A small prosthetics firm fits people who have lost the left hand below the elbow. Each arm is made to order for one wearer, from a scan of the limb. The firm needs a powered hand with its own socket, worked by two forearm muscles, for daily use at home and in the office. It must pick up small things, steady larger ones, carry a bag and let the wearer feel a touch. The wearer sets the wrist with the other hand, and must be able to open the fingers with the power off. Sweat, dust and knocks are normal; immersion is not. Limbs change shape, so a new fit should not scrap the whole arm. No mains cord may ever reach the wearer.

Price matters a great deal: this is a cheap product of its kind. The maker is a small print shop with one fitter who uses hand tools. It can't pay for hard tooling.

| Target | Value |
|---|---|
| Volume | 20 a year |
| Limb | 62 × 75 mm at the socket's mouth; ends about 87 mm short of the wrist |
| Wrist's bending axis to longest fingertip | at most 220 mm |
| Palm without thumb | at most 100 mm wide, 65 mm thick |
| Forearm with socket | at most 225 mm long |
| Mass, all worn parts | at most 800 g |
| Pinch, held | at least 5 N |
| Bag in the closed fist | 1.5 kg |
| Snag on index or middle fingertip, no damage | 20 N |
| Wrist settings | at least ±80° turn, ±20° bend |
| Supply | 7.4 V, at most 22 W |
| Use per charge | 6 h |

# The design

**What the hand has to resist**

The bag sets the holding load. Its handle hangs about 35 mm from the knuckles, so 1.5 kg × 9.81 × 0.035 m = 0.515 N·m. The pinch sets the index drive: pad force acts on the knuckle through an effective lever of about 0.10 m, because the linked tip turns as well. The snag sets strength: 20 N × 0.10 m is about 2 N·m at a knuckle, and 20 N × 0.18 m = 3.6 N·m at the wrist's bend.

**Sharing three motors among five digits**

1. *One drive for the index, one for the other three fingers, one for the thumb.* Five drives would fill the palm and add mass. A single drive could not pinch while the other fingers stay out of the way.

2. *Hobby servos, which can be pushed back.* A worm drive would hold without current, but the other hand could not open it with the power off. The price is that a pinch draws current all the time.

3. *A standard servo for the index.* It gives 1.47 N·m stalled at 5 V, and I rate it at a third, 0.49 N·m. With a lowest linkage ratio of 1.25 the knuckle gets 0.61 N·m, or about 5.9 N at the pad. A micro servo (0.46 N·m stalled) would give under 2 N. The case, 40.4 × 20 × 36.7 mm, lies in the palm with its output parallel to the knuckle.

4. *Rods, not cords.* A rod also pushes the finger open, so no return spring wastes torque. The index crank has a 7 mm throw and a 45 mm steel rod to a pin 9 mm from the knuckle.

**Keeping the rod's pull off the servo shafts**

5. *A second bearing for each crank.* Stalled in a fist, the index crank's lever shrinks to about 4 mm, so the rod pulls 1.47 / 0.004 = 370 N. It acts 10.5 mm beyond the servo's collar and would put about 200 MPa into the 5.9 mm brass spline. The crank therefore has a greased rim, 21.2 mm across, that runs in a saddle of the frame just below the rod. The finger crank has a 7 mm trunnion beyond its rod for the same purpose.

**Three fingers that carry a bag but still give way**

6. *A common coupler on equal levers.* It is pinned 9 mm from each knuckle. A fourth lever, of steel, keeps it level, and its tail runs between two cheeks of the frame.

7. *A crank near its dead centre in a fist.* There the rod acts on a 4.4 mm arm at the fingers and a 1.25 mm arm at the crank, a ratio of 3.5. The bag asks 0.515 / 3.5 = 0.147 N·m of a servo rated at 0.153 N·m. The crank stops 11° short of the dead centre, so nothing locks.

8. *Tips that wait for each other.* Each of these three fingers has a link with a 3 mm slot and a light spring. A tip that touches first yields while the others close. The index link has no slot, because its tip must pinch firmly.

**A thumb that carries its own motor**

9. *The servo rides in the thumb's base, with its horn fixed in the frame.* That leaves the palm to the other two drives and the board. The swing is 90°, on an axis 15° off the forearm's line. A pivot pin at one end and a ring on the horn's hub at the other carry the grip. The opposed thumb rests on a step of the frame.

10. *A tip set by hand, straight or bent 70°.* Straight suits a wide grip, bent suits the pinch. A steel bolt holds it, so the choice needs no fourth motor.

**A wrist set by the other hand**

11. *Turn by a toothed catch, bend by pins.* Friction joints would need tools or creep under a bag. The turn has seven notches over ±90°. The bend has three places over ±25°, held by three 2 mm steel pins 9 mm from the axis. The snag puts 3.6 / 0.009 / 3 = 133 N on each, or 133 / (2 × 4.5) = 15 MPa on average on the nylon lug; the higher pressure at its edge has still to be worked out. The cable passes through a 12 mm bore and crosses the bending axis between its two pins.

**A socket that can be replaced**

12. *An inner socket in a separate forearm shell.* One piece would be lighter, but a changed limb would scrap it all. Nine pads form a taper seat and two screws hold it. The brim closes in above the elbow's condyles and keeps the arm on.

13. *Two dry electrodes*, over flexors and extensors, with stainless contacts sealed in epoxy. Force sensors under the four finger pads drive a small vibration motor on the socket.

14. *A removable 7.4 V, 2 Ah camera pack* behind a door. It is charged outside the arm, which has no inlet.

**Making twenty a year**

- Frame, covers, fingers, thumb, cranks, wrist, forearm shell and socket: PA12, powder printed. It needs no tools, and each socket differs anyway. Pivot holes are reamed; most moving faces have 0.3 mm a side.
- Coupler: 7075, milled. Printed nylon would break in the depth available.
- Rods and guide lever: 420 stainless, laser-cut, reamed and hardened. Lever pins: the same steel, turned, hardened and ground.
- Thumb bolt: 304, laser-cut.
- Socket nuts (304) and electrode contacts (316): turned.
- Finger and thumb pads: silicone, pressed in simple two-plate moulds.
- Springs: 304, coiled. Circuit boards: FR4.
- Bought: servos, horns, pack, switches, sensors, other pins, clips, screws and M3 inserts.

**Building and servicing**

1. Fit switch, contacts, pack and door to the shell. Equip the socket and ease it in.
2. Close the fingertips over pads and sensors; build the thumb round its servo.
3. Screw the wrist plate to the frame. Fit the index drive from the back, then rod, thumb and index.
4. Fit the coupler with its guide lever, rod and crank, the finger servo, three fingers and the hand board.
5. Build the wrist on its adapter, pin on the hand, plug the cable and close the covers.
6. Plug in the forearm leads, which reach with the wrist 45 mm off its seat, and screw the adapter in.

Knuckle and lever pins are slip fits behind clips. With these drawn, its tip pin punched out of the link and its sensor's lead freed, a finger comes off alone.

**Check against the brief**

| Target | Verdict |
|---|---|
| 20 a year | met: no tooling beyond two simple pad moulds, soft jaws and drilling jigs |
| Limb | socket shaped to the scan; comfort and hold on the limb to be tested |
| Axis to fingertip, 220 mm | met: 117 + 44 + 54 − 19 = 196 mm |
| Palm, 100 × 65 mm | met: about 90 × 57 mm |
| Forearm, 225 mm | met: about 200 mm |
| Mass, 800 g | estimated 660 g, perhaps 710 g with all wires; to be weighed |
| Pinch, 5 N | 5.9 N before friction, about 5.3 N after; to be tested |
| Bag, 1.5 kg | to be tested: by calculation it holds in a full fist only, with 4% to spare |
| Snag, 20 N | to be tested: servos turn back to the fingers' stops |
| Wrist | met: ±90° and ±25° |
| 7.4 V, 22 W | three stalled servos take 3.9 A × 5.2 V = 20 W, about 22 W with converter loss; at the limit, to be tested, and the controller must keep all three from stalling at once |
| 6 h | missed: about 5.5 h estimated from 14.8 Wh |
| Cost | not costed: prints, milling, bought parts and the fitter's hours have to be priced before release |
| Opening with the power off | to be tested: in a fist the three fingers need 3.5 times the torque that turns their servo back |
| Sweat, dust, knocks | not shown: only the electrode contacts are sealed. The boards need a coating, which the model lacks; dust through the slot over the index rod, and knocks, are to be tested |

Partly closed, the three fingers hold only about 0.55 kg, so a full bag on a thick handle could fall and hurt someone when their servo eases off. So the controller has to buzz the socket's motor, in bursts that can't be taken for a touch, as soon as that servo stays above its rated load, and ease off only 10 s later, which gives the wearer time to set the bag down. That isn't in the model yet; whether the servo and its resettable fuse bear those 10 s has to be tested.

The thumb must swing aside for a full fist. Two weak spots stay open. Pushed away from its step, the straight thumb gives way at 0.46 N·m / 0.10 m, about 5 N; the firm has yet to say whether that steadies larger things. The printed index crank comes close to its strength when the servo stalls in a fist. The controller eases that servo off at once, but notches and fatigue must be reckoned in before release; if no margin is left, the crank must be milled from aluminium. 
To reach 6 h, the 2 Ah pack must give way before release to one of at least 14.8 × 6 / 5.5 / 0.8 = 20 Wh, about 2.7 Ah at 7.4 V, as cells lose about a fifth with age. Two such cells make a pack about 70 mm long instead of 55 mm, so its place beside the socket's end, the bay, the door and the shell round them have to be worked out anew, at the cost of bulk and mass. The model doesn't have this change yet: it still has the 2 Ah pack with its bay and door.

design.py (build123d, millimetres) builds the pieces and their assembly, and ends with product, the parts list, where each made piece names the folder of its shop programs. Part 1 of 3:

FILE: design.py
"""Left myoelectric prosthetic hand with three servos, on a hand-set wrist and a below-elbow socket.

The arm's own frame: origin in the middle of the forearm's end face, Y toward the knuckles, X out of the palm, Z toward the index side.
"""
import math
from functools import cache

from build123d import *


LIE = Pos(0, 0, 41.2) * Rot(2.5, 0, 0)
X, Y, Z = Vector(1, 0, 0), Vector(0, 1, 0), Vector(0, 0, 1)
CUT, KEEP = Mode.SUBTRACT, Mode.INTERSECT
STAND = (Align.CENTER, Align.CENTER, Align.MIN)

# Fits and fasteners
GAP = 0.3  # a side, between printed faces that move
LEAD_IN = 0.3
PIN, LINK_PIN, TILT_PIN = 3, 2, 4  # hinge pins, knurled at one end
KNURL_L, KNURL_RISE, KNURL_DEEP, KNURL_TEETH = 2.1, 0.04, 0.12, 14
TIGHT, SEAT, RUNNING = -0.05, -0.01, 0.05  # reamed holes, on the shaft's size: pressed, holding a knurled pin, turning
TAP, TAP_PILOT, TAP_CLEAR, TAP_HEAD = 2, 1.6, 2.3, 4.2  # tapping screw, its holes and its counterbore
BOSS_D, BOARD_HOLE = 5.5, 2.2  # round a tapping screw
SHORT, LONG = 6, 8  # tapping screw lengths
INSERT_D, INSERT_L, M3_CLEAR, M3_HEAD = 4, 4, 3.4, 6.2  # M3 heat-set insert and button head

# Socket and forearm, shaped to one wearer's limb; one value each 20 degrees from the palm side toward the thumb side
BRIM_OUT = (42, 40, 41, 45, 45, 42, 42, 43, 44, 40, 38, 40, 44, 49, 55, 56, 52, 47)
BRIM_IN = (34, 31, 32, 36, 35, 33, 33, 35, 34, 28, 26, 27, 30, 37, 43, 45, 43, 38)
BRIM_TRIM = (-2, -2, 2, 8, 13, 15, 12, 6, -2, -10, -14, -14, -10, -5, 0, 3, 2, 0)  # low at the biceps, high at the condyles
BRIM_MEAN, BRIM_AT, BRIM_ROLL, BRIM_BLEND = 45, 181, 5, 22
SHELL_END, SHELL_WALL = 178, 2.5
# depth behind the wrist, centre x and z, mean radius, share of the brim's outline, share of its trim
FOREARM_ROWS = ((14, 0, 0, 29, 0, 0), (24, 0, 1, 30, 0, 0), (50, 1, 7, 34, 0.1, 0), (85, 0, 16, 39, 0.3, 0), (120, -3, 24, 42, 0.6, 0),
                (150, -7, 30, 44, 0.9, 0.45), (SHELL_END, -11, 36, BRIM_MEAN, 1, 1))
SOCKET_ROWS = ((85, -3, 22, 7, 0, 0), (90, -3, 22.3, 16, 0, 0), (102, -3, 23.5, 24, 0.2, 0), (125, -5, 26, 32, 0.5, 0),
               (150, -7.5, 30, 38.5, 0.85, 0.45), (SHELL_END + GAP, -11, 36, 41.7, 1, 1))
LINING_ROWS = ((87.2, -3, 22, 1, 0, 0), (87.6, -3, 22, 5, 0, 0), (89, -3, 22.1, 9.3, 0, 0), (92, -3, 22.3, 13.5, 0, 0), (103, -3, 23.5, 21.5, 0.2, 0),
               (125, -5, 26, 29.3, 0.5, 0), (150, -7.5, 30, 35.9, 0.85, 0.45), (BRIM_AT, -11, 36, 39.5, 1, 1))
# angle, half width in degrees, depths of its start, crest and end, height: battery bay, its shoulder, switch, condyle, elbow
SWELLS = ((12, 32, 18, 88, 158, 14.5), (50, 17, 18, 88, 158, 7.5), (76, 17, 24, 72, 140, 14), (-22, 38, 110, 158, SHELL_END, 15.3), (297, 16, 100, 161, SHELL_END, 14))
NUT_SPOTS = ((166, 260), (141, 198))  # depth, angle
# two rings of pads make the taper seat of the socket in the shell
REST_SPOTS, REST_D, REST_PAD = ((108, 45), (108, 95), (108, 205), (108, 290), (160, 35), (160, 90), (160, 150), (160, 210), (160, 320)), 7, 0.5
NUT_THREAD, NUT_HEAD, NUT_HEAD_H, NUT_D, NUT_L, NUT_PAD, NUT_GRIP = 3, 9, 1, 5.5, 3.6, 1, 2.8
ELECTRODE_SPOTS = ((140, 10), (114, 143))  # over the flexors on the palm side and the extensors on the back; the contacts press 2 mm into the limb
ELECTRODE_L, ELECTRODE_W, ELECTRODE_SEAT, ELECTRODE_FACE, ELECTRODE_BACK = 32, 20, 0.3, -2.4, 1.6
WINDOW_L, WINDOW_W = 27, 12
CONTACTS = (-9, 0, 9)
CONTACT_D, CONTACT_H, CONTACT_EDGE, CONTACT_STEM, CONTACT_L = 7, 2.2, 1.2, 4.5, 4
CONTACT_THREAD, CONTACT_TAPPED, CONTACT_DRILLED = 2, 3.8, 4.5
MOTOR_D, MOTOR_H = 10, 3  # coin vibration motor
PACK, PACK_ROUND = (55, 38, 21), 8  # BP-511 camera battery
PACK_AT, PACK_SLOPE, PACK_SKEW, PACK_PAD, TRAY_DEPTH, TRAY_WALL = (34.3, -64, 14.5), 18.5, -19, 4, 23.8, 1.5
TERMINAL_AT, TERMINAL, TERMINAL_POLES, TERMINAL_TAILS = 23, (6, 28, 2), (-11, 11), (-2, 2)  # spring contacts under the BP-511's pads
DOOR_L, DOOR_W, DOOR_RIBS = 81, 41, (-15, 20)
DOOR_SPOT, DOOR_SINK, DOOR_GRIP, DOOR_TONGUE, DOOR_HEAD = (32, 2), 0.6, 2.2, (-3, -1), (12, 2.5)
SWITCH_SPOT, PANEL_SINK, PANEL = (53, 77), 0.8, 1.2
SWITCH_L, SWITCH_W, SWITCH_CUT_L, SWITCH_CUT_W, SWITCH_RIM, SWITCH_DEPTH, SWITCH_TAB, SWITCH_TILT = 15, 10.5, 13.5, 8.5, 1.5, 10.5, 6, 11
SWITCH_TABS = (0, 5)

# Wrist; pairs are limits along Y, but along Z for the catch's tooth and heel and for the lugs
WRIST_D, CABLE_BORE = 58, 12
ADAPTER, SPIGOT_D, SPIGOT_END = (-14, 0), 52.4, -22.8
SHELL_SCREWS_Y, SHELL_SCREW_ANGLES, SHELL_GRIP = -18.5, (5, 185, 275), 2  # they hold the adapter in the shell
RING, RING_LIP, RING_SEAT, RING_SCREWS_R = (0, 6), 3.4, 4.3, 24.5
FLANGE, FLANGE_D, NECK_D, SWIVEL_FACE, END_PLAY = (-2.4, 3.2), 40.6, 35, 7.2, 0.2
TURN_RANGE, TURN_STEP, PEG_R, PEG_D, PEG_SPAN = 90, 30, 9.4, 4, 30
CATCH_ANGLE, CATCH_W, CATCH_END, CATCH_TRAVEL = 18, 4.4, 32.6, 3.6
CATCH_BAR, CATCH_TOOTH, CATCH_HEEL, TOOTH_W = (-6.5, -2.7), (17, 20), (22, 25), 3.6
CATCH_SPRING_Y, CATCH_SPRING_L = -9, 13
TILT_AT, TILT_RANGE, ROTATOR_R, ROTATOR_HALF, CABLE_HALF = 19, 25, 11.6, 10.5, 3.2
LUGS, LUG_HALF, LUG_R, TILT_PIN_END, TILT_PIN_L = (10.8, 15.3), 7.3, 4.8, 19.3, 14  # the tilt pins stand proud, for pliers to draw them
LOCK_T, LOCK_HALF, LOCK_BAR, LOCK_HEAD, LOCK_TAB, LOCK_TRAVEL, LOCK_SPRING_L = 2, 10.5, 4, 6, 6.6, 6, 13
LOCK_PINS_R = 9  # three pins share the load, in three of the rotator's five holes
LOCK_COVER_D, LOCK_COVER_TOP, LOCK_SEAT, LOCK_SCREWS_X = 40, 12.2, 10.2, 13.8
LOCK_ROOF, LOCK_GUIDE, LOCK_LIPS = SWIVEL_FACE + LOCK_T + 0.4, 3.8, -25.5
WRIST_SPRING = (4, 0.4)  # outside, wire
PLATE, PLATE_SEAT = (21, 30), 26
PLATE_SCREWS = ((-11, -18), (7, -18), (-11, 18), (7, 18))
TIE_POST, TIE_BAR, TIE_D, TIE_OFF = (4.7, -31), (-2.6, 31.8), 2.4, 3  # the wrist cable is tied to a post on each side of the joint
TIE_WAY, TIE_L = Vector(-1, 1).normalized(), 6
JUNCTION_D, JUNCTION_AT, JUNCTION_SCREWS_R, JUNCTION_SCREWS = 48, -23, 20.5, (90, 210, 330)  # forearm board

# Palm: y, back, front, low, high, centre x and z, fullness of the quarters (front high, back high, back low, front low), slant of the section
PALM_ROWS = ((PLATE[1], -22, 17, -28.5, 28.5, -3, 0, 2.7, 2.9, 2.9, 2.7, 0),
             (42, -26, 24, -36, 36, 0, -2, 3.8, 2.6, 2.9, 3.2, 0),
             (52, -28, 27, -41, 42, 2, -4, 5, 2.45, 3, 3.6, 0.01),
             (61, -28, 28, -43.5, 46, 3, -6, 6, 2.45, 3, 3.8, 0.04),
             (71, -26.5, 26.5, -44, 44, 4, -7, 6, 2.5, 3.1, 4, 0.09),
             (86, -24, 23, -44, 43.5, 4, -7, 6, 2.55, 3.2, 4, 0.2),
             (103, -20, 19, -43.5, 44, 4, -7, 6, 3.1, 3.4, 4, 0.32),
             (113, -14.5, 17, -43.5, 44, 4, -7, 6, 4.5, 4.5, 4, 0.36),
             (124, -10, 16, -43.5, 44, 4, -7, 6, 5, 5, 4, 0.36))
PALM_WALL, SLANT_PIVOT = 1.7, 35
SPINE, SEAM_START, SEAM_BEND, SEAM_GAP = (5.7, 7.3), -1, 54, 0.1  # the frame's edge shows between the covers
BASE_END, CAP_FROM, BAY_WALL, CABLE_WINDOW = 34.3, 72, 9.2, (-12, 9)
KEEL, KEEL_END, KEEL_WINDOW, BAY_BEAM = (-24, -21), 81, ((-7, 0), (36, 41)), 3.5  # beams that carry the knuckles
BACK_SCREWS = ((39, 124), (96, 115), (39, 240), (88, 247))  # row, angle
PALM_SCREWS = ((41, 37), (36, 312), (81, 17))
COVER_SEAT, COVER_PAD = 1.7, 3.2
SLIT = ((2.2, 4.2), (91, 102))  # slot in the back shell over the index rod
HOOD, HOOD_ROUND = ((BAY_WALL, 12.2), (96.2, 105.4), (37.3, 43.9)), 2  # covers the frame at the index knuckle
HOOD_SCREW, HOOD_PEG = (HOOD[0][1], 100.5, 39.5), (BAY_WALL, 97.5, 39.5)  # peg
BOARD_X, BOARD_T = -15.3, 1.2  # hand board; outline and places are (y, z)
BOARD_OUTLINE = ((43, -26), (82, -26), (82, 23.5), (57, 23.5), (57, 29.3), (49, 29.3), (49, 22), (43, 16))
BOARD_SCREWS = ((46, -20), (53, 26.2), (79, -19))
BUTTONS, BUTTON_RISE, BUTTON_D = ((64, 12), (64, 1), (64, -10)), 0.8, 5.4
TACT_W, TACT_BODY, TACT_H, TACT_STEM, TACT_TRAVEL = 6, 3.5, 5, 3.5, 0.25

# Servos: case length and width, length over the ears, pitch of the ear holes along and across, ear hole, case above and below the ears' underside,
# axis from the near end, collar and its height, gear cover, spline with its teeth and height, horn screw, horn arm's thickness and width
STANDARD = dict(L=40.4, W=20, ears=54.5, hx=49.5, hy=10, hole=4.4, up=10, down=26.7, ax=10.1, boss=13, bh=1.6, gear=10, spline=5.9, teeth=25, sh=3.8, screw=3, arm=2, wide=6.4)
MICRO = dict(L=22.8, W=12.2, ears=32.3, hx=27.8, hy=0, hole=2.2, up=6.8, down=15.9, ax=6.1, boss=11.6, bh=4, gear=5.6, spline=5, teeth=25, sh=3, screw=2, arm=1.5, wide=4.4)
EAR_T, EAR_WASHER, HORN_REACH, HORN_WALL, HORN_ROOM, LEAD_UP = 2.5, (7, 3.2, 0.5), 8.5, 1.2, 0.1, 4
HORN_HUB = MICRO["spline"] + 2 * HORN_WALL
INDEX_SERVO, INDEX_CRANK, INDEX_ROD, INDEX_STACK = (-4.5, 72), 7, 45, 22.1  # axis, crank, rod, ears to rod
# In a fist the three fingers' crank stands 11 degrees short of its dead centre: a load costs little torque there, and the other hand can still open them
FINGER_SERVO, FINGER_CRANK, FINGER_ROD, FINGER_STACK = (14.6, 52.5), 6.3, 15.7, 19
FINGER_LEAN = 6  # of the servo's case, so that a driver passes the coupler to the far ear
CRANK_HUB, CRANK_END, CRANK_WEB, CLEVIS_HALF = 5.6, 3.6, -1.6, 4
INDEX_HUB, INDEX_BEVEL, INDEX_FLOOR = 9, 5, 2  # index crank: radius, bevel under the back shell, floor under the horn's screw
INDEX_FORK = ((5, CRANK_WEB), 150)  # corner and angle of the fork's wall that clears the rod in a fist
INDEX_RIM = 2 * (INDEX_CRANK + CRANK_END)  # runs greased in a saddle of the frame, and keeps the rod's pull off the large servo's shaft
INDEX_ROOM = INDEX_RIM + 4 * GAP
TRUNNION_D, TRUNNION_L, SADDLE = 7, 4.5, ((-1.5, 17.5), (46.5, 63))  # keeps the rod's pull off the small servo's shaft
ROD_W, ROD_EYE, INDEX_ROD_T, PLATE_T, PLATE_OFF = 3.6, 2.8, 3, 1.5, 0.8  # steel rods and guide lever
# Coupler: a flat bar with an arm to each finger, a fork for rod and guide lever, and a tail that runs between two cheeks of the frame
COUPLER_PIN, COUPLER_BAR, COUPLER_BOSS, COUPLER_ROUND, FORK_DEPTH = (13.5, 68, -20.2), (10.5, 14.6), 2.8, 2.3, 5.2
COUPLER_RAMPS, COUPLER_HEEL, TAIL_END, TAIL, TAIL_PLAY, CHEEK_T = (30, 15), 72, 55, (-35.4, -30.4), 0.2, 4
COUPLER_EDGES = {"Little": ((76.8, -32.6), (76.8, -24.7), (88, -17), (88, -12.4)), "Ring": ((88, -9.6), (88, -1.2), (113, 10.6)),
                 "Middle": ((101.2, 13.4), (92.6, 7.4), (82, 3), (82, -7))}  # (y, z) of its outline, onward from each arm

# Fingers: X toward the pad, Y along the finger. Knuckle, length of the base, link, and how far the knuckle is bent
FINGERS = {"Index": ((1, 116, 35), 42, 43, 34),
           "Middle": ((1, 117, 12), 44, 45.5, 41),
           "Ring": ((3, 102, -11), 40, 41, 41),
           "Little": ((3, 90.5, -34), 35, 36.5, 41)}
FINGER_RANGE = 88
FINGER_HALF, FORK_HALF, SHANK_HALF, ROOT_R, HOLLOW_HALF = 9, 6.5, 7.6, 9, 5.9
TONGUE_HALF, WIRE_LANE, SPRING_LANE, TIP_HUB = FORK_HALF - GAP, -3.9, 3.2, 2.8
LINK_T, LINK_W, LINK_EYE, LINK_YIELD = 2.8, 3.8, 2.6, 3
SLOT_HALF = LINK_T / 2 + GAP
ROD_WAY = SLOT_HALF + 0.2
ANCHOR, LEVER, TIP_LEVER = Vector(-3.2, 7.3), Vector(6.6, 6.1), Vector(5.3, 8.2)  # link on the palm, rod on the base, link on the tip
KNUCKLE_WALL, KNUCKLE_BAR, INDEX_RIBS, INDEX_RIBS_BACK = (-13, -10.6), (-3.4, -24), -25.5, -8
KNUCKLE_SPUR = ((-6.4, 3), 3.4)  # centre, radius
ROOT_GUSSET = ((0, 6), (9.5, 7.6), (7.4, 13.5), (4, 18), (0, 18))
LEAD_HUB, LEAD_TUNNEL = 8, ((1.2, 9.9, -5), (-2, 8, 0.6))  # for the sensor's lead: hub at the knuckle, mouth and way of the tunnel in the tip
# y, back, front, half width, fullness
TIP_ROWS = ((0, -7.5, 8, 8.3, 3.8), (9, -7.5, 8, 8.3, 3.8), (20, -7, 7, 8.1, 3.4), (33, -6, 6, 7.9, 3.6), (44, -5, 5.2, 7.5, 3.6),
            (50, -3.6, 4.7, 6.7, 3.4), (53, -1.6, 3.9, 4.8, 3), (54, 0.2, 2.8, 2.6, 2.6))
TIP_SPLIT, TIP_COVER_FROM, TIP_SCREWS, TIP_GRIP, PAD_AT = 1.5, 18, (33, 4.5), 1.7, 44.5
PAD_L, PAD_W, PAD_H, PAD_LIP, PAD_FLANGE, PAD_REBATE = 14, 10.6, 4.1, 0.7, 1, 0.8
PAD_WINDOW = ((0.05, 8), (PAD_LIP + 0.15, PAD_REBATE))  # room round the pad and depth: its window, and the rebate that squeezes its flange
SENSOR_D, SENSOR_T, SENSOR_TAIL, PUCK_D, PUCK_H = 7.6, 0.35, 9.5, 4.5, 0.3
TIP_SPRING, TIP_SPRING_L, SPRING_PEG = (3.2, 0.45), 21.5, 1.6
HOOK_PAST = (LINK_PIN + TIP_SPRING[1]) / 2
SPRING_TOP = SPRING_LANE + TIP_SPRING[0] / 2 + GAP
# Each finger comes off alone: knuckle and lever pins are slip fits behind clips, and the short lever pin slides clear of its rod within the gap between two fingers
PIN_CLIP, GROOVE_PLAY = (2.3, 6, 0.6), 0.05  # DIN 6799: groove, outside, thickness
KNUCKLE_PIN_L, KNUCKLE_HEAD, KNUCKLE_CLIP = 20, (4, 0.6), FINGER_HALF + 0.1
LEVER_PIN, LEVER_BOSS, POKE_D = (-5.8, 6.2), 5.4, 1.2  # a wire pushes the index's pin out of its blind hole
LEVER_WEB = ((HOLLOW_HALF, 8.3), (LEVER.Y, 10.4))  # ties each boss to the palm wall, against the side thrust of the coupler
CLIP_ROOM = SLOT_HALF + PIN_CLIP[2] + 0.1

# Thumb: X along it, Y along its swing axis
THUMB_AT, THUMB_CANT, THUMB_RANGE = (22, 62, 33.2), 15, 90
THUMB_HALF, THUMB_FRONT, THUMB_HINGE, THUMB_RAKE, THUMB_EAR_R, THUMB_PIN_L = 10.7, 21.1, (53, 13.5), 15, 7.6, 22
ROOT_X, ROOT_HALF, ROOT_T, ROOT_PIN_Y, ROOT_PIN_IN = (-6.4, 14.5), 6.6, 5, 1.9, 6
ROOT_EAR, CLIP_AT, CLIP = (5.3, 8), 11.6, (1.5, 4, 0.4)  # DIN 6799: groove, outside, thickness
THUMB_LID = ((-6.4, 0), (45, 0), (45, 2), (22, 8.6), (-6.4, 8.6))
THUMB_LID_SCREWS, THUMB_POCKET_AT, THUMB_POCKET_L = (27, 37), 33, 21
SECTOR_R, SECTOR_HALF, PRONG_HALF, PRONG_FRONT, PRONG_HEEL, THUMB_TIP_RANGE = 6, 2.2, 6.5, 6.2, -3.5, 70
THUMB_ROWS = ((7.9, -7.4, 6.2, 6.8, 6), (11, -7.3, 6.3, 7.4, 5.5), (17, -7.1, 6.4, 9, 5), (27, -6.6, 6.4, 9.1, 4.6), (37.5, -5.4, 6.1, 8.8, 4),
              (43.5, -3.6, 5.6, 7.9, 3.6), (46.2, -1, 4.7, 5.8, 3.2), (47, 1, 3.7, 3.6, 2.8))
THUMB_SPLIT, THUMB_COVER_FROM, THUMB_SCREWS, THUMB_PAD_AT = 2.4, 12, (28.5, 5.4), 35.6
THUMB_NOSE, THUMB_NAIL, PULP_END, PULP_HALF, PULP_SKEW, PULP_TAPER = 42.5, (-0.4, 45.6), 47.1, 6.6, 7, 20  # the pad wraps over the thumb's end, under a nail
STUD_AT, STUD_D, STUD_L = 39, 4, 3  # keys the pad to the thumb
SLIDER, SLIDER_HALF, SLIDER_TRAVEL, THUMB_WINDOW_END, BOLT_WINDOW = (16, 24.2), 4.4, 2.3, 29, 9.7
BOLT_T, BOLT_HALF, BOLT_BITE, BOLT_SCREW = 2, 2.3, 1.8, 20.5
THUMB_SPRING, THUMB_SPRING_L = (3.2, 0.4), 11
HORN_KNOB = ((-5.8, 7.9), 5.5)  # centre, radius
THUMB_TIE = (11, 45.2, 27.5)  # post for the tie of the servo's lead
BAY_BACK, BAY_FLOOR, BAY_END, HORN_LUG, HORN_LUG_FOOT = 5.5, -13.2, 30.1, (34.6, 39.5), -9
THUMB_CAP_R, THUMB_RING = 8, (32.2, 34.3)  # the lid's ring runs on the horn's hub, and keeps the grip off the servo's shaft
STOP_LUG, STOP_STEP = (2, (12, THUMB_FRONT - 0.4), (-12.7, 1 - THUMB_HALF)), -11.1  # the opposed thumb rests on a step of the bay's floor
STOP_PAD = ((0, 9), (5.5, 10.4))  # and the spread thumb on a pad of the bay's wall
PIVOT_BOSS, PIVOT_BACK, PIVOT_L = (3, 3.6), 3.5, 10  # radii at its two ends


# Shapes that flow

@cache
def blend(rows, at):
    """The row at that place, on smooth curves through the given rows that never overshoot."""
    rates = [[(v - u) / (b[0] - a[0]) for u, v in zip(a, b)] for a, b in zip(rows, rows[1:])]
    slopes = [rates[0], *([2 * p * q / (p + q) if p * q > 0 else 0 for p, q in zip(a, b)] for a, b in zip(rates, rates[1:])), rates[-1]]
    k = sum(at > row[0] for row in rows[1:-1])
    h = rows[k + 1][0] - rows[k][0]
    t = (at - rows[k][0]) / h
    return [(1 + 2 * t) * (1 - t) ** 2 * a + t * (1 - t) ** 2 * h * p + t * t * (3 - 2 * t) * b + t * t * (t - 1) * h * q
            for a, b, p, q in zip(rows[k], rows[k + 1], slopes[k], slopes[k + 1])]


def around(values, angle):
    """The value at that angle, on a smooth closed curve through evenly spaced ones."""
    k, t = divmod(angle / 360 * len(values), 1)
    a, b, c, d = (values[(int(k) + i) % len(values)] for i in (-1, 0, 1, 2))
    return b + t * (c - a + t * (2 * a - 5 * b + 4 * c - d + t * (3 * (b - c) + d - a))) / 2


def steps(first, last, count, power=1):
    return [first + (last - first) * (k / count) ** power for k in range(count + 1)]


def polar(r, angle):
    return Vector(r * math.cos(math.radians(angle)), r * math.sin(math.radians(angle)))


def oval(angle, fullness):
    """A point of the unit superellipse: fullness 2 is a circle, 6 nearly a square."""
    p = polar(1, angle)
    return p / (abs(p.X) ** fullness + abs(p.Y) ** fullness) ** (1 / fullness)


def hoop(point, at, *more, count=48):
    """The closed section of a skin at one place along it."""
    return Wire([Edge.make_spline([point(at, 180 + 360 * k / count, *more) for k in range(count)], periodic=True, parameters=list(range(count + 1)))])


def tangent(point, at, angle, way=1):
    """The plane that touches a skin, its z outward and its x along the limb."""
    along, across = point(at + 0.1, angle) - point(at - 0.1, angle), point(at, angle + 0.1) - point(at, angle - 0.1)
    return Plane(point(at, angle), x_dir=along, z_dir=across.cross(along) * way)


def limb_point(row, angle, r):
    p = polar(r, angle)
    return Vector(row[1] + p.X, row[5] * around(BRIM_TRIM, angle) - row[0], row[2] + p.Y)


def limb_radius(row, angle):
    return row[3] + row[4] * (around(BRIM_OUT, angle) - BRIM_MEAN)


def swell(depth, angle):
    return sum(high * math.exp(-(((angle - a + 180) % 360 - 180) / wide) ** 2) * max(0, 1 - ((depth - crest) / ((start if depth < crest else end) - crest)) ** 2) ** 2
               for a, wide, start, crest, end, high in SWELLS)


def forearm_point(depth, angle, inset=0):
    row = blend(FOREARM_ROWS, depth)
    r = limb_radius(row, angle) + swell(depth, angle)
    if inset:
        r -= inset / forearm_lean(depth, angle)
    return limb_point(row, angle, r)


@cache
def forearm_lean(depth, angle):
    out, p = tangent(forearm_point, depth, angle).z_dir, polar(1, angle)
    return out.X * p.X + out.Z * p.Y


def socket_point(depth, angle):
    row = blend(SOCKET_ROWS, depth)
    return limb_point(row, angle, limb_radius(row, angle))


def lining_point(depth, angle):
    row, t = blend(LINING_ROWS, depth), max(0, 1 - (BRIM_AT - depth) / BRIM_BLEND)
    r = limb_radius(row, angle)
    return limb_point(row, angle, r + (around(BRIM_IN, angle) - r) * t * t * (3 - 2 * t))


def brim_point(roll, angle):
    """The rolled brim, from its outside (0) over its crest (90) to its inside (180)."""
    outer, inner, p = around(BRIM_OUT, angle), around(BRIM_IN, angle), polar(1, roll)
    return limb_point((BRIM_AT + BRIM_ROLL * p.Y, *LINING_ROWS[-1][1:]), angle, (outer + inner + (outer - inner) * p.X) / 2)


def palm_point(y, angle, inset=0):
    row, ahead = blend(PALM_ROWS, y), blend(PALM_ROWS, y + 1)
    back, front, low, high = (row[k] + inset * math.hypot(1, ahead[k] - row[k]) * (1 if k % 2 else -1) for k in (1, 2, 3, 4))
    x, z, p = row[5], row[6], oval(angle, row[7 + int(angle % 360 // 90)])
    x, z = x + p.X * (front - x if p.X > 0 else x - back), z + p.Y * (high - z if p.Y > 0 else z - low)
    return Vector(x, y + row[11] * (z - SLANT_PIVOT), z)


def tip_point(y, angle, rows):
    _, back, front, half, fullness = blend(rows, y)
    p = oval(angle, fullness)
    return Vector((front + back + (front - back) * p.X) / 2, y, half * p.Y)


@cache
def palm_body(inset=0):
    past = 1 if inset else 0
    return Solid.make_loft([hoop(palm_point, y, inset) for y in steps(PALM_ROWS[0][0] - past, PALM_ROWS[-1][0] + past, 18)])


@cache
def tip_body(rows):
    return Solid.make_loft([hoop(tip_point, y, rows, count=24) for y in steps(rows[-1][0], rows[0][0], 16, 1.7)])


@cache
def forearm_hoops(inset):
    return [hoop(forearm_point, depth, inset) for depth in steps(FOREARM_ROWS[0][0], SHELL_END, 30)]


@cache
def forearm_body(inset):
    return Solid.make_loft(forearm_hoops(inset))


def sewn(*skins):
    solid = Solid(Shell([face for skin in skins for face in skin.faces()]))
    return solid.fix()


# Features that many pieces share

def block(x, y, z, mode=Mode.ADD):
    """A box between limits; a single number stands for that much to each side."""
    limits = [v if isinstance(v, tuple) else (-v, v) for v in (x, y, z)]
    with Locations(tuple((a + b) / 2 for a, b in limits)):
        Box(*(abs(b - a) for a, b in limits), mode=mode)


def rod(d, span, at=(0, 0, 0), way=Z, mode=Mode.ADD):
    """A cylinder along way, between two distances from at."""
    with Locations(Plane(Vector(at) + way * min(span), z_dir=way)):
        Cylinder(d / 2, max(span) - min(span), align=STAND, mode=mode)


def bore(d, span, at=(0, 0, 0), way=Z):
    """A pin's hole, with a lead-in at the first end of its span."""
    rod(d, span, at, way, CUT)
    with Locations(Plane(Vector(at) + way * span[0], z_dir=way * (span[1] - span[0]))):
        Cone(d / 2 + LEAD_IN, d / 2 - 0.1, LEAD_IN + 0.1, align=STAND, mode=CUT)


def across(y):
    """The sketch plane (x, z) at y; it extrudes toward the elbow."""
    return Plane.XZ.offset(-y)


def outline(*points, mode=Mode.ADD):
    Polygon(*points, align=None, mode=mode)


def meet(a, ra, b, rb, side):
    """Where a lever ra about a and a link rb about b meet, left (1) or right (-1) of the line from a to b."""
    line = b - a
    swing = math.degrees(math.acos((ra ** 2 + line.length ** 2 - rb ** 2) / (2 * ra * line.length)))
    return a + polar(ra, heading(line) + side * swing)


def heading(v):
    return math.degrees(math.atan2(v.Y, v.X))


def spot(place, *point):
    return (place * Pos(*point)).position


def flat(point):
    return Vector(point.X, point.Y)


def horn_top(servo):
    return servo["up"] + servo["bh"] + servo["sh"] + HORN_WALL


def ear_holes(servo):
    return [servo["ax"] - servo["L"] / 2 + side * servo["hx"] / 2 for side in (1, -1)]


# Where the pieces lie in the arm

ALONG, BACKWARD = Rot(-90, 0, 0), Rot(90, 0, 0)  # a piece's z toward the knuckles, or toward the elbow
PALMWARD = Plane((0, 0, 0), x_dir=Y, z_dir=X).location
FLIP = Rot(180, 0, 0)
NUTS, RESTS, ELECTRODES = ([tangent(socket_point, *s).location for s in spots] for spots in (NUT_SPOTS, REST_SPOTS, ELECTRODE_SPOTS))
DOOR_SCREW = tangent(forearm_point, *DOOR_SPOT).location * Pos(0, 0, -DOOR_SINK)
SWITCH = tangent(forearm_point, *SWITCH_SPOT).location * Pos(0, 0, -PANEL_SINK)
BATTERY = Pos(PACK_AT) * Rot(0, 0, PACK_SLOPE) * PALMWARD * Rot(0, 0, PACK_SKEW)
TERMINALS = BATTERY * Pos(TERMINAL_AT, 0, -TRAY_DEPTH)
MOTOR = Pos(SOCKET_ROWS[0][1], -SOCKET_ROWS[0][0], SOCKET_ROWS[0][2]) * ALONG
CATCH = Rot(0, CATCH_ANGLE, 0)
RING_SCREWS = [Rot(0, 45 + 90 * k, 0) * Pos(0, 0, RING_SCREWS_R) * ALONG for k in range(4)]
SHELL_SCREWS = [Rot(0, 90 - angle, 0) * Pos(0, SHELL_SCREWS_Y, SPIGOT_D / 2) for angle in SHELL_SCREW_ANGLES]
JUNCTION = Pos(0, JUNCTION_AT, 0) * BACKWARD
LOCK_END = -LUGS[1] - LOCK_SPRING_L
LOCK_HOLES = [Y * TILT_AT + polar(LOCK_PINS_R, k * TILT_RANGE - 90) for k in range(-2, 3)]
LOCK_PINS = LOCK_HOLES[1:-1]
BACK_SEATS, PALM_SEATS = ([tangent(palm_point, *s, -1).location for s in spots] for spots in (BACK_SCREWS, PALM_SCREWS))
BOARD = Plane((BOARD_X, 0, 0), x_dir=Y, z_dir=-X).location
TACTS = [BOARD * Pos(y, -z, BOARD_T) * Rot(0, 0, 90) for y, z in BUTTONS]

KNUCKLE = {name: Pos(f[0]) for name, f in FINGERS.items()}
BASE = {name: KNUCKLE[name] * Rot(0, 0, -f[3]) for name, f in FINGERS.items()}


def tip_bend(name):
    """How far the link bends the middle joint."""
    _, length, link, bend = FINGERS[name]
    joint = Vector(0, length)
    return heading(TIP_LEVER) - heading(meet(joint, TIP_LEVER.length, ANCHOR.rotate(Axis.Z, bend), link, 1) - joint)


def between(a, b):
    """The place of a link with its first eye at a and its second at b."""
    return Pos(a) * Rot(0, 0, heading(b - a))


TIP = {name: BASE[name] * Pos(0, f[1]) * Rot(0, 0, -tip_bend(name)) for name, f in FINGERS.items()}
LINK = {name: between(spot(KNUCKLE[name], ANCHOR), spot(TIP[name], TIP_LEVER)) for name in FINGERS}
LEVERS = {name: spot(BASE[name], LEVER) for name in FINGERS}
GROUPED = list(FINGERS)[1:]
HEAD_SIDE = {name: Location() if name in GROUPED else FLIP for name in FINGERS}  # a pin's head or knurl goes in last

INDEX_AXIS = Vector(*INDEX_SERVO, LEVERS["Index"].Z)
INDEX_EYE = meet(INDEX_AXIS, INDEX_CRANK, LEVERS["Index"], INDEX_ROD, -1)
INDEX_CASE = Pos(INDEX_AXIS - Z * INDEX_STACK) * Rot(0, 0, 90)
INDEX_HORN = between(INDEX_AXIS, INDEX_EYE) * Pos(0, 0, -INDEX_STACK)
FORK = Pos(COUPLER_PIN)
COUPLER_EYE = COUPLER_BAR[1] - LEVERS["Ring"].X  # flush with the bar
ROD_END = spot(FORK, -Z * PLATE_OFF)
GUIDE = FORK * Pos(0, 0, PLATE_OFF) * Rot(0, 0, heading(LEVER) - FINGERS["Middle"][3])
GUIDE_FOOT = spot(GUIDE, -X * LEVER.length)
FINGER_AXIS = Vector(*FINGER_SERVO, ROD_END.Z)
FINGER_EYE = meet(FINGER_AXIS, FINGER_CRANK, ROD_END, FINGER_ROD, 1)
FINGER_CASE = Pos(FINGER_AXIS + Z * FINGER_STACK) * Rot(0, 0, -90 - FINGER_LEAN) * FLIP
FINGER_HORN = between(FINGER_AXIS, FINGER_EYE) * Pos(0, 0, FINGER_STACK) * FLIP

THUMB = Pos(THUMB_AT) * Rot(-THUMB_CANT, 0, 0)
SERVO_IN_THUMB = Plane((0, THUMB_FRONT, 0), x_dir=-X, z_dir=Y).location
TIP_ON_THUMB = Pos(THUMB_HINGE) * Rot(0, 0, 90 + THUMB_RAKE) * FLIP
THUMB_CASE, THUMB_TIP = THUMB * SERVO_IN_THUMB, THUMB * TIP_ON_THUMB
THUMB_HORN = THUMB * Plane((0, THUMB_FRONT, 0), x_dir=-Z, z_dir=Y).location
PAD_ON_THUMB = Pos(THUMB_SPLIT, 0) * PALMWARD
ROOT_SCREW = Pos(5, ROOT_T / 2, -ROOT_HALF - 2) * FLIP


# Socket and forearm

def make_inner_socket():
    outside = [hoop(socket_point, depth) for depth in steps(SOCKET_ROWS[0][0], SOCKET_ROWS[-1][0], 18, 1.4)]
    lining = [hoop(lining_point, depth) for depth in steps(LINING_ROWS[0][0], BRIM_AT, 30, 1.7)]
    brim = [hoop(brim_point, roll) for roll in steps(0, 180, 8)]
    ledge = brim[0].moved(Pos(0, BRIM_AT - SOCKET_ROWS[-1][0], 0))
    with BuildPart() as socket:
        add(sewn(Face(outside[0]), Shell.make_loft(outside), Shell.make_loft([outside[-1], ledge], True), Shell.make_loft([ledge, brim[0]], True),
                 Shell.make_loft(brim), Shell.make_loft(lining), Face(lining[0])))
        with BuildSketch(*[Plane(place).offset(ELECTRODE_SEAT) for place in ELECTRODES]):  # seats of the electrodes
            RectangleRounded(ELECTRODE_L, WINDOW_W + 5, 4)
        extrude(amount=ELECTRODE_FACE - ELECTRODE_SEAT)
        with BuildSketch(*ELECTRODES):
            SlotOverall(WINDOW_L + GAP, WINDOW_W + GAP)
        extrude(amount=7, both=True, mode=CUT)
        with Locations(*RESTS):
            rod(REST_D + 1, (-1.2, REST_PAD))
        with Locations(*NUTS):
            rod(NUT_HEAD + 2, (-1.2, NUT_PAD))
            rod(NUT_HEAD + 0.6, (-7, NUT_PAD - NUT_L + NUT_HEAD_H - 0.1), mode=CUT)
            bore(NUT_D + TIGHT, (NUT_PAD - NUT_L + NUT_HEAD_H - 0.1, NUT_PAD))
    return socket.part


def make_socket_nut():
    with BuildPart() as nut:
        rod(NUT_HEAD, (0, NUT_HEAD_H))
        rod(NUT_D, (0, NUT_L))
        rims = nut.edges().filter_by(GeomType.CIRCLE).sort_by(Axis.Z)
        chamfer([rims[0], rims[-1]], LEAD_IN)
        rod(NUT_THREAD, (0, NUT_L), mode=CUT)  # M3
    return nut.part


def door_prism(shrink=0):
    with BuildPart() as prism:
        with BuildSketch(Plane(BATTERY).offset(-8)):
            RectangleRounded(DOOR_L - 2 * shrink, DOOR_W - 2 * shrink, 10 - shrink)
        extrude(amount=30)
    return prism.part


def make_forearm_shell():
    outside, inside = forearm_hoops(0), forearm_hoops(SHELL_WALL)
    long, wide, deep = PACK[0] / 2 + 0.5, PACK[1] / 2 + 0.5, TRAY_DEPTH
    with BuildPart() as inner:  # battery bay, posts of the socket's seat and wells for its screws
        with Locations(*NUTS):
            rod(NUT_HEAD + 1, (NUT_PAD, 30))
        with Locations(*RESTS):
            rod(REST_D, (REST_PAD, 30))
        with Locations(BATTERY):
            block(long + TRAY_WALL, wide + 2 * TRAY_WALL, (-deep - TRAY_WALL, 15))
            block(DOOR_L / 2 + 2, 4, (-4, 15))
            block((-DOOR_L / 2 - 5, -long), 7, (-4, 15))
        with Locations(DOOR_SCREW):
            rod(INSERT_D + 5, (-8.5, 0))
        add(forearm_body(SHELL_WALL / 2), mode=KEEP)
    with BuildPart() as shell:
        add(sewn(Face(outside[0], [inside[0]]), Shell.make_loft(outside), Shell.make_loft([outside[-1], inside[-1]], True), Shell.make_loft(inside)))
        add(inner.part)
        add(ALONG * make_tube(SPIGOT_D + 4, SPIGOT_D + GAP, (SPIGOT_END, ADAPTER[0] - 0.5)))
        rod(JUNCTION_D + 1, (JUNCTION_AT - BOARD_T - 0.5, 0), way=Y, mode=CUT)
        with Locations(*SHELL_SCREWS):
            rod(M3_CLEAR, (-1, 5), mode=CUT)
            rod(M3_HEAD, (SHELL_GRIP, 5), mode=CUT)
        with Locations(*NUTS):
            rod(M3_HEAD, (NUT_PAD + NUT_GRIP, 30), mode=CUT)
            rod(M3_CLEAR + 0.4, (0, 5), mode=CUT)
        add(door_prism().cut(forearm_body(SHELL_WALL + GAP)), mode=CUT)
        with Locations(BATTERY):
            block(long, wide, (-deep, 20), CUT)
            block((-DOOR_L / 2 - 3, -DOOR_L / 2), 5, (-5, DOOR_TONGUE[1]), CUT)  # keeper of the door's tongue
            block((-DOOR_L / 2, -long - TRAY_WALL), 5, (-5, 20), CUT)
        with Locations(TERMINALS):
            block(TERMINAL[0] / 2 + 1.2, TERMINAL[1] / 2 + 1.2, (0, 1))
            block(TERMINAL[0] / 2 + 0.1, TERMINAL[1] / 2 + 0.1, (0, 1), CUT)
            block(2.5, 6, (-TRAY_WALL, 0), CUT)  # way for the contacts' lead
        with Locations(DOOR_SCREW):
            rod(DOOR_HEAD[0] - 1, (-DOOR_GRIP, 1), mode=CUT)
            rod(INSERT_D + 4, (-DOOR_GRIP - 2, -DOOR_GRIP))
            bore(INSERT_D, (-DOOR_GRIP, -DOOR_GRIP - INSERT_L - 1))
        with Locations(SWITCH):
            block(SWITCH_L / 2 + 2.2, SWITCH_W / 2 + 1.6, (-5, 0))
            block(SWITCH_L / 2 + 0.7, SWITCH_W / 2 + 0.5, (0, 5), CUT)
            block(SWITCH_CUT_L / 2, SWITCH_CUT_W / 2, 6, CUT)
            block(SWITCH_CUT_L / 2 + 1.2, SWITCH_CUT_W / 2 + 0.5, (-9, -PANEL), CUT)
    return shell.part


def make_battery_door():
    with BuildPart() as ribs:
        with Locations(*[BATTERY * Pos(x, 0) for x in DOOR_RIBS]):
            block(1, PACK[1] / 2 - PACK_ROUND, (0, 20))
        with Locations(BATTERY * Pos(-DOOR_L / 2, 0)):  # the tongue hooks under the shell
            block((GAP + 0.1, 4), 4.5, (DOOR_TONGUE[0], 20))
            block((-2.5, 4), 4.5, DOOR_TONGUE)
        add(forearm_body(SHELL_WALL / 2), mode=KEEP)
    with BuildPart() as door:
        add(door_prism(GAP))
        add(forearm_body(0), mode=KEEP)
        add(forearm_body(SHELL_WALL), mode=CUT)
        add(ribs.part)
        with Locations(DOOR_SCREW):
            rod(INSERT_D + 4.6, (-6, -DOOR_GRIP), mode=CUT)
            rod(INSERT_D + 5, (-DOOR_GRIP, -1))
            rod(DOOR_HEAD[0] + 1, (0, 3), mode=CUT)
            rod(M3_CLEAR, (-DOOR_GRIP, 0), mode=CUT)
    return door.part


def screw_seats(seats):
    """Sunk seats for tapping screws in a thin cover, each on a pad."""
    with Locations(*seats):
        rod(TAP_HEAD + 2.6, (-COVER_PAD, -1))
        rod(TAP_HEAD + 0.2, (-COVER_SEAT, 2), mode=CUT)
        rod(TAP_CLEAR, (-COVER_PAD - 1, 0), mode=CUT)


def make_battery_pad():
    with BuildPart() as pad:
        with BuildSketch():
            RectangleRounded(2 * TERMINAL_AT - TERMINAL[0] - 4, PACK[1] - 12, 2)
        extrude(amount=PACK_PAD)
    return pad.part


def make_electrode_carrier():
    with BuildPart() as carrier:
        with BuildSketch(Plane.XY.offset(ELECTRODE_FACE)):
            SlotOverall(WINDOW_L, WINDOW_W)
        extrude(amount=ELECTRODE_SEAT - ELECTRODE_FACE)
        chamfer(carrier.edges().group_by(Axis.Z)[0], 0.4)
        with BuildSketch(Plane.XY.offset(ELECTRODE_SEAT)):
            RectangleRounded(ELECTRODE_L, ELECTRODE_W, 3)
        extrude(amount=ELECTRODE_BACK - ELECTRODE_SEAT)
        for x in CONTACTS:
            bore(CONTACT_STEM + 0.2, (ELECTRODE_FACE, ELECTRODE_BACK), (x, 0))  # epoxy fills the gap and its mouth, and seals the contact against sweat
    return carrier.part


def make_electrode_contact():
    with BuildPart() as contact:
        rod(CONTACT_D, (-CONTACT_H, 0))
        fillet(contact.edges().sort_by(Axis.Z)[0], CONTACT_EDGE)
        rod(CONTACT_STEM, (0, CONTACT_L))
        chamfer(contact.edges().sort_by(Axis.Z)[-1], LEAD_IN)
        rod(CONTACT_THREAD, (CONTACT_L - CONTACT_TAPPED, CONTACT_L), mode=CUT)  # M2
        rod(CONTACT_THREAD - 0.4, (CONTACT_L - CONTACT_DRILLED, CONTACT_L), mode=CUT)
    return contact.part


def make_electrode_board():
    with BuildPart() as board:
        with BuildSketch():
            RectangleRounded(ELECTRODE_L, ELECTRODE_W, 3)
            with Locations(*[(x, 0) for x in CONTACTS]):
                Circle(BOARD_HOLE / 2, mode=CUT)
        extrude(amount=BOARD_T)
    return board.part


def make_forearm_board():
    with BuildPart() as board:
        with BuildSketch():
            Circle(JUNCTION_D / 2)
            Circle(CABLE_BORE / 2 + 0.5, mode=CUT)
            with Locations(*[polar(JUNCTION_SCREWS_R, angle) for angle in JUNCTION_SCREWS]):
                Circle(BOARD_HOLE / 2, mode=CUT)
        extrude(amount=BOARD_T)
    return board.part


# Wrist

def stop_arc(half):
    """The arc of the turn's stop, opposite the catch."""
    return Edge.make_circle(PEG_R, start_angle=270 - CATCH_ANGLE - half, end_angle=270 - CATCH_ANGLE + half)


def make_wrist_adapter():
    floor, heel = FLANGE[0] - END_PLAY, CATCH_SPRING_Y - 2.4
    with BuildPart() as adapter:
        rod(WRIST_D, ADAPTER, way=Y)
        rod(SPIGOT_D, (SPIGOT_END, 0), way=Y)
        rims = adapter.edges().filter_by(GeomType.CIRCLE).sort_by(Axis.Y)
        chamfer([rims[0], rims[-1]], 0.5)
        rod(SPIGOT_D - 4, (SPIGOT_END, floor - 3.5), way=Y, mode=CUT)
        rod(CABLE_BORE + 4, (heel - 1.5, 0), way=Y)
        with Locations(CATCH):
            block(CATCH_W / 2 + 1.8, (heel - 1.5, 0), (0, SPIGOT_D / 2 - 1))
        with Locations(*RING_SCREWS):
            rod(INSERT_D + 4, (-9, -1))
            bore(INSERT_D, (0, -INSERT_L - 2))
        with Locations(*SHELL_SCREWS):
            rod(INSERT_D + 4, (-INSERT_L - 1, -1))
            rod(INSERT_D, (-INSERT_L - 1, 1), mode=CUT)
        with Locations(*[JUNCTION * Rot(0, 0, angle) * Pos(JUNCTION_SCREWS_R, 0) for angle in JUNCTION_SCREWS]):
            rod(BOSS_D, (JUNCTION_AT + 4, 0))
            block((0, 4.5), 1, (JUNCTION_AT + 4, JUNCTION_AT - SPIGOT_END - 1))
            rod(TAP_PILOT, (-SHORT, 0), mode=CUT)
        bore(FLANGE_D + 0.4, (0, floor), way=Y)
        bore(CABLE_BORE, (heel - 1.5, 0), way=Y)
        block((TIE_POST[0] - 1.4, CABLE_BORE / 2 + 1.7), (heel - 5, heel), 1.5)
        rod(TIE_D, (TIE_POST[1], heel), (TIE_POST[0], 0), Y)
        with Locations(CATCH):
            block(CATCH_W / 2 + 0.2, (CATCH_BAR[0] - 0.2, 1), (CATCH_TOOTH[0] - CATCH_TRAVEL, CATCH_END), CUT)
            block(CATCH_W / 2 + 0.2, (heel, 1), (CATCH_HEEL[0] - CATCH_SPRING_L, CATCH_HEEL[1]), CUT)
            block(CATCH_W / 2 + 1.7, (CATCH_BAR[0] + 1.6, 1), (CATCH_TOOTH[0] - CATCH_TRAVEL, CATCH_TOOTH[1] + GAP), CUT)
        with BuildSketch(across(0.5)):  # ends the turn
            SlotArc(stop_arc(PEG_SPAN), PEG_D)
        extrude(amount=0.5 - floor)
    return adapter.part


def make_turn_catch():
    with BuildPart() as catch:
        block(CATCH_W / 2, (CATCH_BAR[0], -GAP), (FLANGE_D / 2 + CATCH_TRAVEL + 0.4, CATCH_END))
        fillet(catch.edges().group_by(Axis.Z)[-1], 1)
        block(CATCH_W / 2, CATCH_BAR, (CATCH_TOOTH[0], CATCH_HEEL[1]))  # tooth, heel and wings
        block(TOOTH_W / 2, (CATCH_BAR[1], 0), CATCH_TOOTH)
        block(CATCH_W / 2, (CATCH_SPRING_Y - 2.2, CATCH_BAR[0]), CATCH_HEEL)
        block(CATCH_W / 2 + 1.4, (CATCH_BAR[0] + 1.9, CATCH_BAR[1]), CATCH_TOOTH)
    return catch.part


def make_wrist_ring():
    with BuildPart() as ring:
        rod(WRIST_D, RING, way=Y)
        chamfer(ring.edges().sort_by(Axis.Y)[-1], 0.4)
        bore(FLANGE_D + 0.4, (0, RING_LIP), way=Y)
        bore(NECK_D + 2 * GAP, (RING_LIP, RING[1]), way=Y)
        with Locations(*RING_SCREWS):
            rod(M3_CLEAR, RING, mode=CUT)
            rod(M3_HEAD, (RING_SEAT, RING[1]), mode=CUT)
    return ring.part

def make_wrist_swivel():
    with BuildPart() as swivel:
        rod(FLANGE_D, FLANGE, way=Y)
        rod(NECK_D, (0, SWIVEL_FACE), way=Y)
        with BuildSketch(Plane.XY.offset(LUGS[0]), Plane.XY.offset(-LUGS[1])):
            outline((-LUG_HALF, SWIVEL_FACE), (LUG_HALF, SWIVEL_FACE), (LUG_HALF, LOCK_COVER_TOP), (LUG_R - 0.3, TILT_AT + 1.5),
                    (0.3 - LUG_R, TILT_AT + 1.5), (-LUG_HALF, LOCK_COVER_TOP))
            with Locations((0, TILT_AT)):
                Circle(LUG_R)
        extrude(amount=LUGS[1] - LUGS[0])
        for side in (1, -1):
            bore(TILT_PIN + SEAT, (side * LUGS[1], 0), (0, TILT_AT))
        for pin in LOCK_PINS:
            bore(LINK_PIN + 2 * RUNNING, (LUGS[1], 0), pin)
        block(WRIST_SPRING[0] / 2 + GAP, (RING[1], SWIVEL_FACE), (-NECK_D, -LUGS[1]), CUT)
        bore(CABLE_BORE, (SWIVEL_FACE, FLANGE[0]), way=Y)
        for x in (LOCK_SCREWS_X, -LOCK_SCREWS_X):
            rod(TAP_PILOT, (LOCK_SEAT - LONG - 0.6, SWIVEL_FACE), (x, 0), Y, CUT)
        with BuildSketch(across(GAP)):  # the catch's tooth runs in the groove and locks in the notches
            Circle(CATCH_TOOTH[0])
            Circle(CATCH_TOOTH[0] - CATCH_TRAVEL - 0.4, mode=CUT)
            with PolarLocations(CATCH_TOOTH[1] - 1, 2 * TURN_RANGE // TURN_STEP + 1, 90 - CATCH_ANGLE - TURN_RANGE, 2 * TURN_RANGE, endpoint=True):
                Rectangle(6, TOOTH_W + GAP)
        extrude(amount=5, mode=CUT)
        with BuildSketch(across(0.8)):
            SlotArc(stop_arc(PEG_SPAN + TURN_RANGE - 1.5), PEG_D + 0.5)
        extrude(amount=5, mode=CUT)
    return swivel.part


def make_lock_plate():
    """A frame round the lugs: its head carries the lock pins, and a push on its tab draws them out of the rotator."""
    foot, top, nose = SWIVEL_FACE, SWIVEL_FACE + LOCK_TAB, LUGS[1] + LOCK_HEAD
    with BuildPart() as plate:
        with BuildSketch(across(top)):
            with Locations((0, (nose + LOCK_END - LOCK_BAR) / 2)):
                RectangleRounded(2 * LOCK_HALF, nose - LOCK_END + LOCK_BAR, 3)
        extrude(amount=LOCK_TAB)
        fillet(plate.edges().group_by(Axis.Y)[-1], 0.8)
        block(LUG_HALF, (RING[1] + GAP, foot), (LOCK_END - LOCK_BAR, LOCK_LIPS + 1))  # the tab's heel rests on the ring when it is knocked
        block(LOCK_HALF, (foot + LOCK_T, top), (LOCK_END, LUGS[1]), CUT)
        for side in (1, -1):
            block((side * LUG_HALF, side * LOCK_HALF), (foot + LOCK_T, top), (LOCK_END - LOCK_BAR, nose), CUT)
        block(LUG_HALF + GAP, (foot, top), (-LUGS[1] - LOCK_TRAVEL - GAP, LUGS[1]), CUT)
        block(LOCK_GUIDE + GAP, (0, top), (LOCK_END, 0), CUT)
        rod(LOCK_T - 0.1, (LOCK_END, LOCK_END + 2.5), (0, foot + LOCK_T / 2))  # peg for the spring
        for pin in LOCK_PINS:
            bore(LINK_PIN + SEAT, (nose, LUGS[1]), pin)
    return plate.part


def make_lock_cover():
    with BuildPart() as cover:
        rod(LOCK_COVER_D, (SWIVEL_FACE, LOCK_COVER_TOP), way=Y)
        chamfer(cover.edges().sort_by(Axis.Y)[-1], 1)
        with BuildSketch(across(LOCK_COVER_TOP)):  # bridge over the lock plate, with a lip on each side of its tab
            with Locations((0, LOCK_LIPS / 2)):
                RectangleRounded(2 * LOCK_SCREWS_X, -LOCK_LIPS, 2)
        extrude(amount=LOCK_COVER_TOP - SWIVEL_FACE)
        block(LOCK_HALF + GAP, (0, LOCK_ROOF), 30, CUT)
        block(LUG_HALF + GAP, 20, (LOCK_LIPS, LOCK_END + LOCK_TRAVEL), CUT)
        block(LOCK_GUIDE, (SWIVEL_FACE, LOCK_COVER_TOP), (LOCK_END + LOCK_TRAVEL, 0))  # guides the spring and stops the plate
        block(WRIST_SPRING[0] / 2 + GAP, (0, LOCK_ROOF + 1), (LOCK_END, 0), CUT)
        block(LUG_HALF + GAP, 20, (-LUGS[1] - GAP, LOCK_COVER_D), CUT)
        block(LOCK_HALF - 0.7, 20, LUGS[0], CUT)
        for x in (LOCK_SCREWS_X, -LOCK_SCREWS_X):
            rod(TAP_CLEAR, (0, 20), (x, 0), Y, CUT)
            rod(TAP_HEAD, (LOCK_SEAT, 20), (x, 0), Y, CUT)
    return cover.part


def make_wrist_plate():
    pivot, drop = Vector(0, TILT_AT), TILT_AT - LOCK_COVER_TOP
    shoulder = [pivot + Vector(x, -drop).rotate(Axis.Z, TILT_RANGE) for x in (5, 13)]
    with BuildPart() as plate:
        extrude(Face(hoop(palm_point, PLATE[1])), PLATE[1] - PLATE[0], dir=-Y)
        with BuildSketch():  # half-round rotator with a stop shoulder on each side
            outline(pivot, *shoulder, (shoulder[1].X, PLATE[0] + 1), (0, PLATE[0] + 1))
            mirror(about=Plane.YZ)
            with Locations(pivot):
                Circle(ROTATOR_R)
            Rectangle(40, 2 * PLATE[0] + 2, mode=KEEP)
        extrude(amount=ROTATOR_HALF, both=True)
        for hole in LOCK_HOLES:
            bore(LINK_PIN + 2 * RUNNING, (ROTATOR_HALF, 0), hole)
        for side in (1, -1):
            block(LUG_R + 2, (PLATE[0], TILT_AT + LUG_R + 0.5), (side * ROTATOR_HALF, side * (LUGS[1] + 0.4)), CUT)
            rod(TILT_PIN + 2 * GAP, (side * LUGS[1], side * 30), pivot, mode=CUT)
            bore(TILT_PIN + RUNNING, (side * ROTATOR_HALF, side * (TILT_PIN_END - TILT_PIN_L - GAP)), pivot)  # blind: its floor keeps the pin off the cable
        with BuildSketch():  # the cable's way, narrowest at the tilt axis
            outline((-10, SWIVEL_FACE), (10, SWIVEL_FACE), (5.5, TILT_AT - 2), (4, PLATE[1]), (-16, PLATE[1]), (-8, PLATE[0] + 1), (-6, TILT_AT - 2))
        extrude(amount=CABLE_HALF, both=True, mode=CUT)
        with BuildSketch(across(PLATE[1])):
            with Locations(PALM_ROWS[0][5:7]):
                RectangleRounded(30, 24, 5)
        extrude(amount=4.5, mode=CUT)
        for x, z in PLATE_SCREWS:
            rod(M3_CLEAR, PLATE, (x, 0, z), Y, CUT)
            rod(M3_HEAD, (PLATE[0], PLATE_SEAT), (x, 0, z), Y, CUT)
    return plate.part


def make_coil_spring(outside, wire, length):
    with BuildPart() as spring:
        rod(outside, (0, length))
        rod(outside - 2 * wire, (0, length), mode=CUT)
    return spring.part


def make_wrist_spring():
    return make_coil_spring(*WRIST_SPRING, LOCK_SPRING_L)


# Palm

def seam(shift):
    """The line between the covers, seen from the index side."""
    x = sum(SPINE) / 2
    slope = (x - SEAM_START) / (SEAM_BEND - PLATE[1])
    return [(SEAM_START - 2 * slope + shift, PLATE[1] - 2), (x + shift, SEAM_BEND), (x + shift, 130)]


def knuckle_plan(short):
    """All that lies on the wrist's side of the stepped knuckle line."""
    knuckles = [f[0] for f in FINGERS.values()]
    edges = [60, *((a[2] + b[2]) / 2 + (1.5 if a[1] < b[1] else -1.5) for a, b in zip(knuckles, knuckles[1:])), -60]
    with BuildPart() as plan:
        with BuildSketch(Plane.YZ):
            outline((PLATE[1], 60), *[(k[1] + short, z) for k, high, low in zip(knuckles, edges, edges[1:]) for z in (high, low)], (PLATE[1], -60))
        extrude(amount=40, both=True)
    return plan.part


def thumb_bay(x):
    """Cuts the room that the thumb swings in."""
    with Locations(THUMB):
        block((x - THUMB_AT[0], 30), (-GAP, BAY_END), (BAY_FLOOR, 40), CUT)


def pivot_boss(room=0, mode=Mode.ADD):
    """The frame's eye for the thumb's pivot pin."""
    with Locations(THUMB * Pos(0, -PIVOT_BACK - room) * ALONG):
        Cone(PIVOT_BOSS[0] + room, PIVOT_BOSS[1] + room, PIVOT_BACK - GAP + 2 * room, align=STAND, mode=mode)


@cache
def knuckle_lug():
    with BuildPart() as lug:
        with BuildSketch(Plane.XY.offset(WIRE_LANE)):
            Circle(HOLLOW_HALF)
            outline((-7.4, KNUCKLE_WALL[1] - 1), (4.9, KNUCKLE_WALL[1] - 1), (3.2, -8), (3.2, 0), (5, 2), (4.6, 8), (-2.6, 9.8),
                    (-HOLLOW_HALF + 0.1, ANCHOR.Y), (-HOLLOW_HALF + 0.1, 0), (-7.4, -8))
            with Locations(ANCHOR):
                Circle(2.7)
            with Locations(LEVER.rotate(Axis.Z, 1)):  # the base's boss stops here when the finger is straight
                Circle(2.7, mode=CUT)
        extrude(amount=TONGUE_HALF - WIRE_LANE)
        rod(LEAD_HUB, (-TONGUE_HALF, 0))  # the sensor's lead bends round this hub
        block(3.2, (KNUCKLE_WALL[1] - 1, 0), (-TONGUE_HALF, 0))
        block(12, (-7, 12), SLOT_HALF, CUT)
        block((2.9, 12), (KNUCKLE_WALL[1], 12), (0, CLIP_ROOM + GAP), CUT)  # the lever pin's clip swings here
        block((-12, -HOLLOW_HALF + 0.1), 12, (4.8, TONGUE_HALF), CUT)  # clears the back shell
        bore(PIN + RUNNING, (-TONGUE_HALF, TONGUE_HALF))
        bore(LINK_PIN + SEAT, (WIRE_LANE, TONGUE_HALF), ANCHOR)
    return lug.part


def index_saddle():
    """Bears the index crank's rim against the knuckle's ribs. It is open at the back, where the servo slides in."""
    ribs = spot(INDEX_CASE.inverse() * KNUCKLE["Index"], INDEX_RIBS_BACK, KNUCKLE_BAR[1])
    foot, top = STANDARD["up"] + GAP, INDEX_STACK - ROD_WAY
    with BuildPart() as saddle:
        block((INDEX_CRANK, ribs.X), (INDEX_SERVO[0] - SPINE[1], ribs.Y), (foot, top))
        for d, end in ((INDEX_RIM + GAP, top), (INDEX_ROOM, horn_top(STANDARD))):
            rod(d, (foot, end), mode=CUT)
            block(d / 2, (0, d), (foot, end), CUT)
        for side in (1, -1):  # ways for the servo's screws and their driver
            rod(M3_HEAD, (foot, top), (ear_holes(STANDARD)[0], side * STANDARD["hy"] / 2), mode=CUT)
    return saddle.part
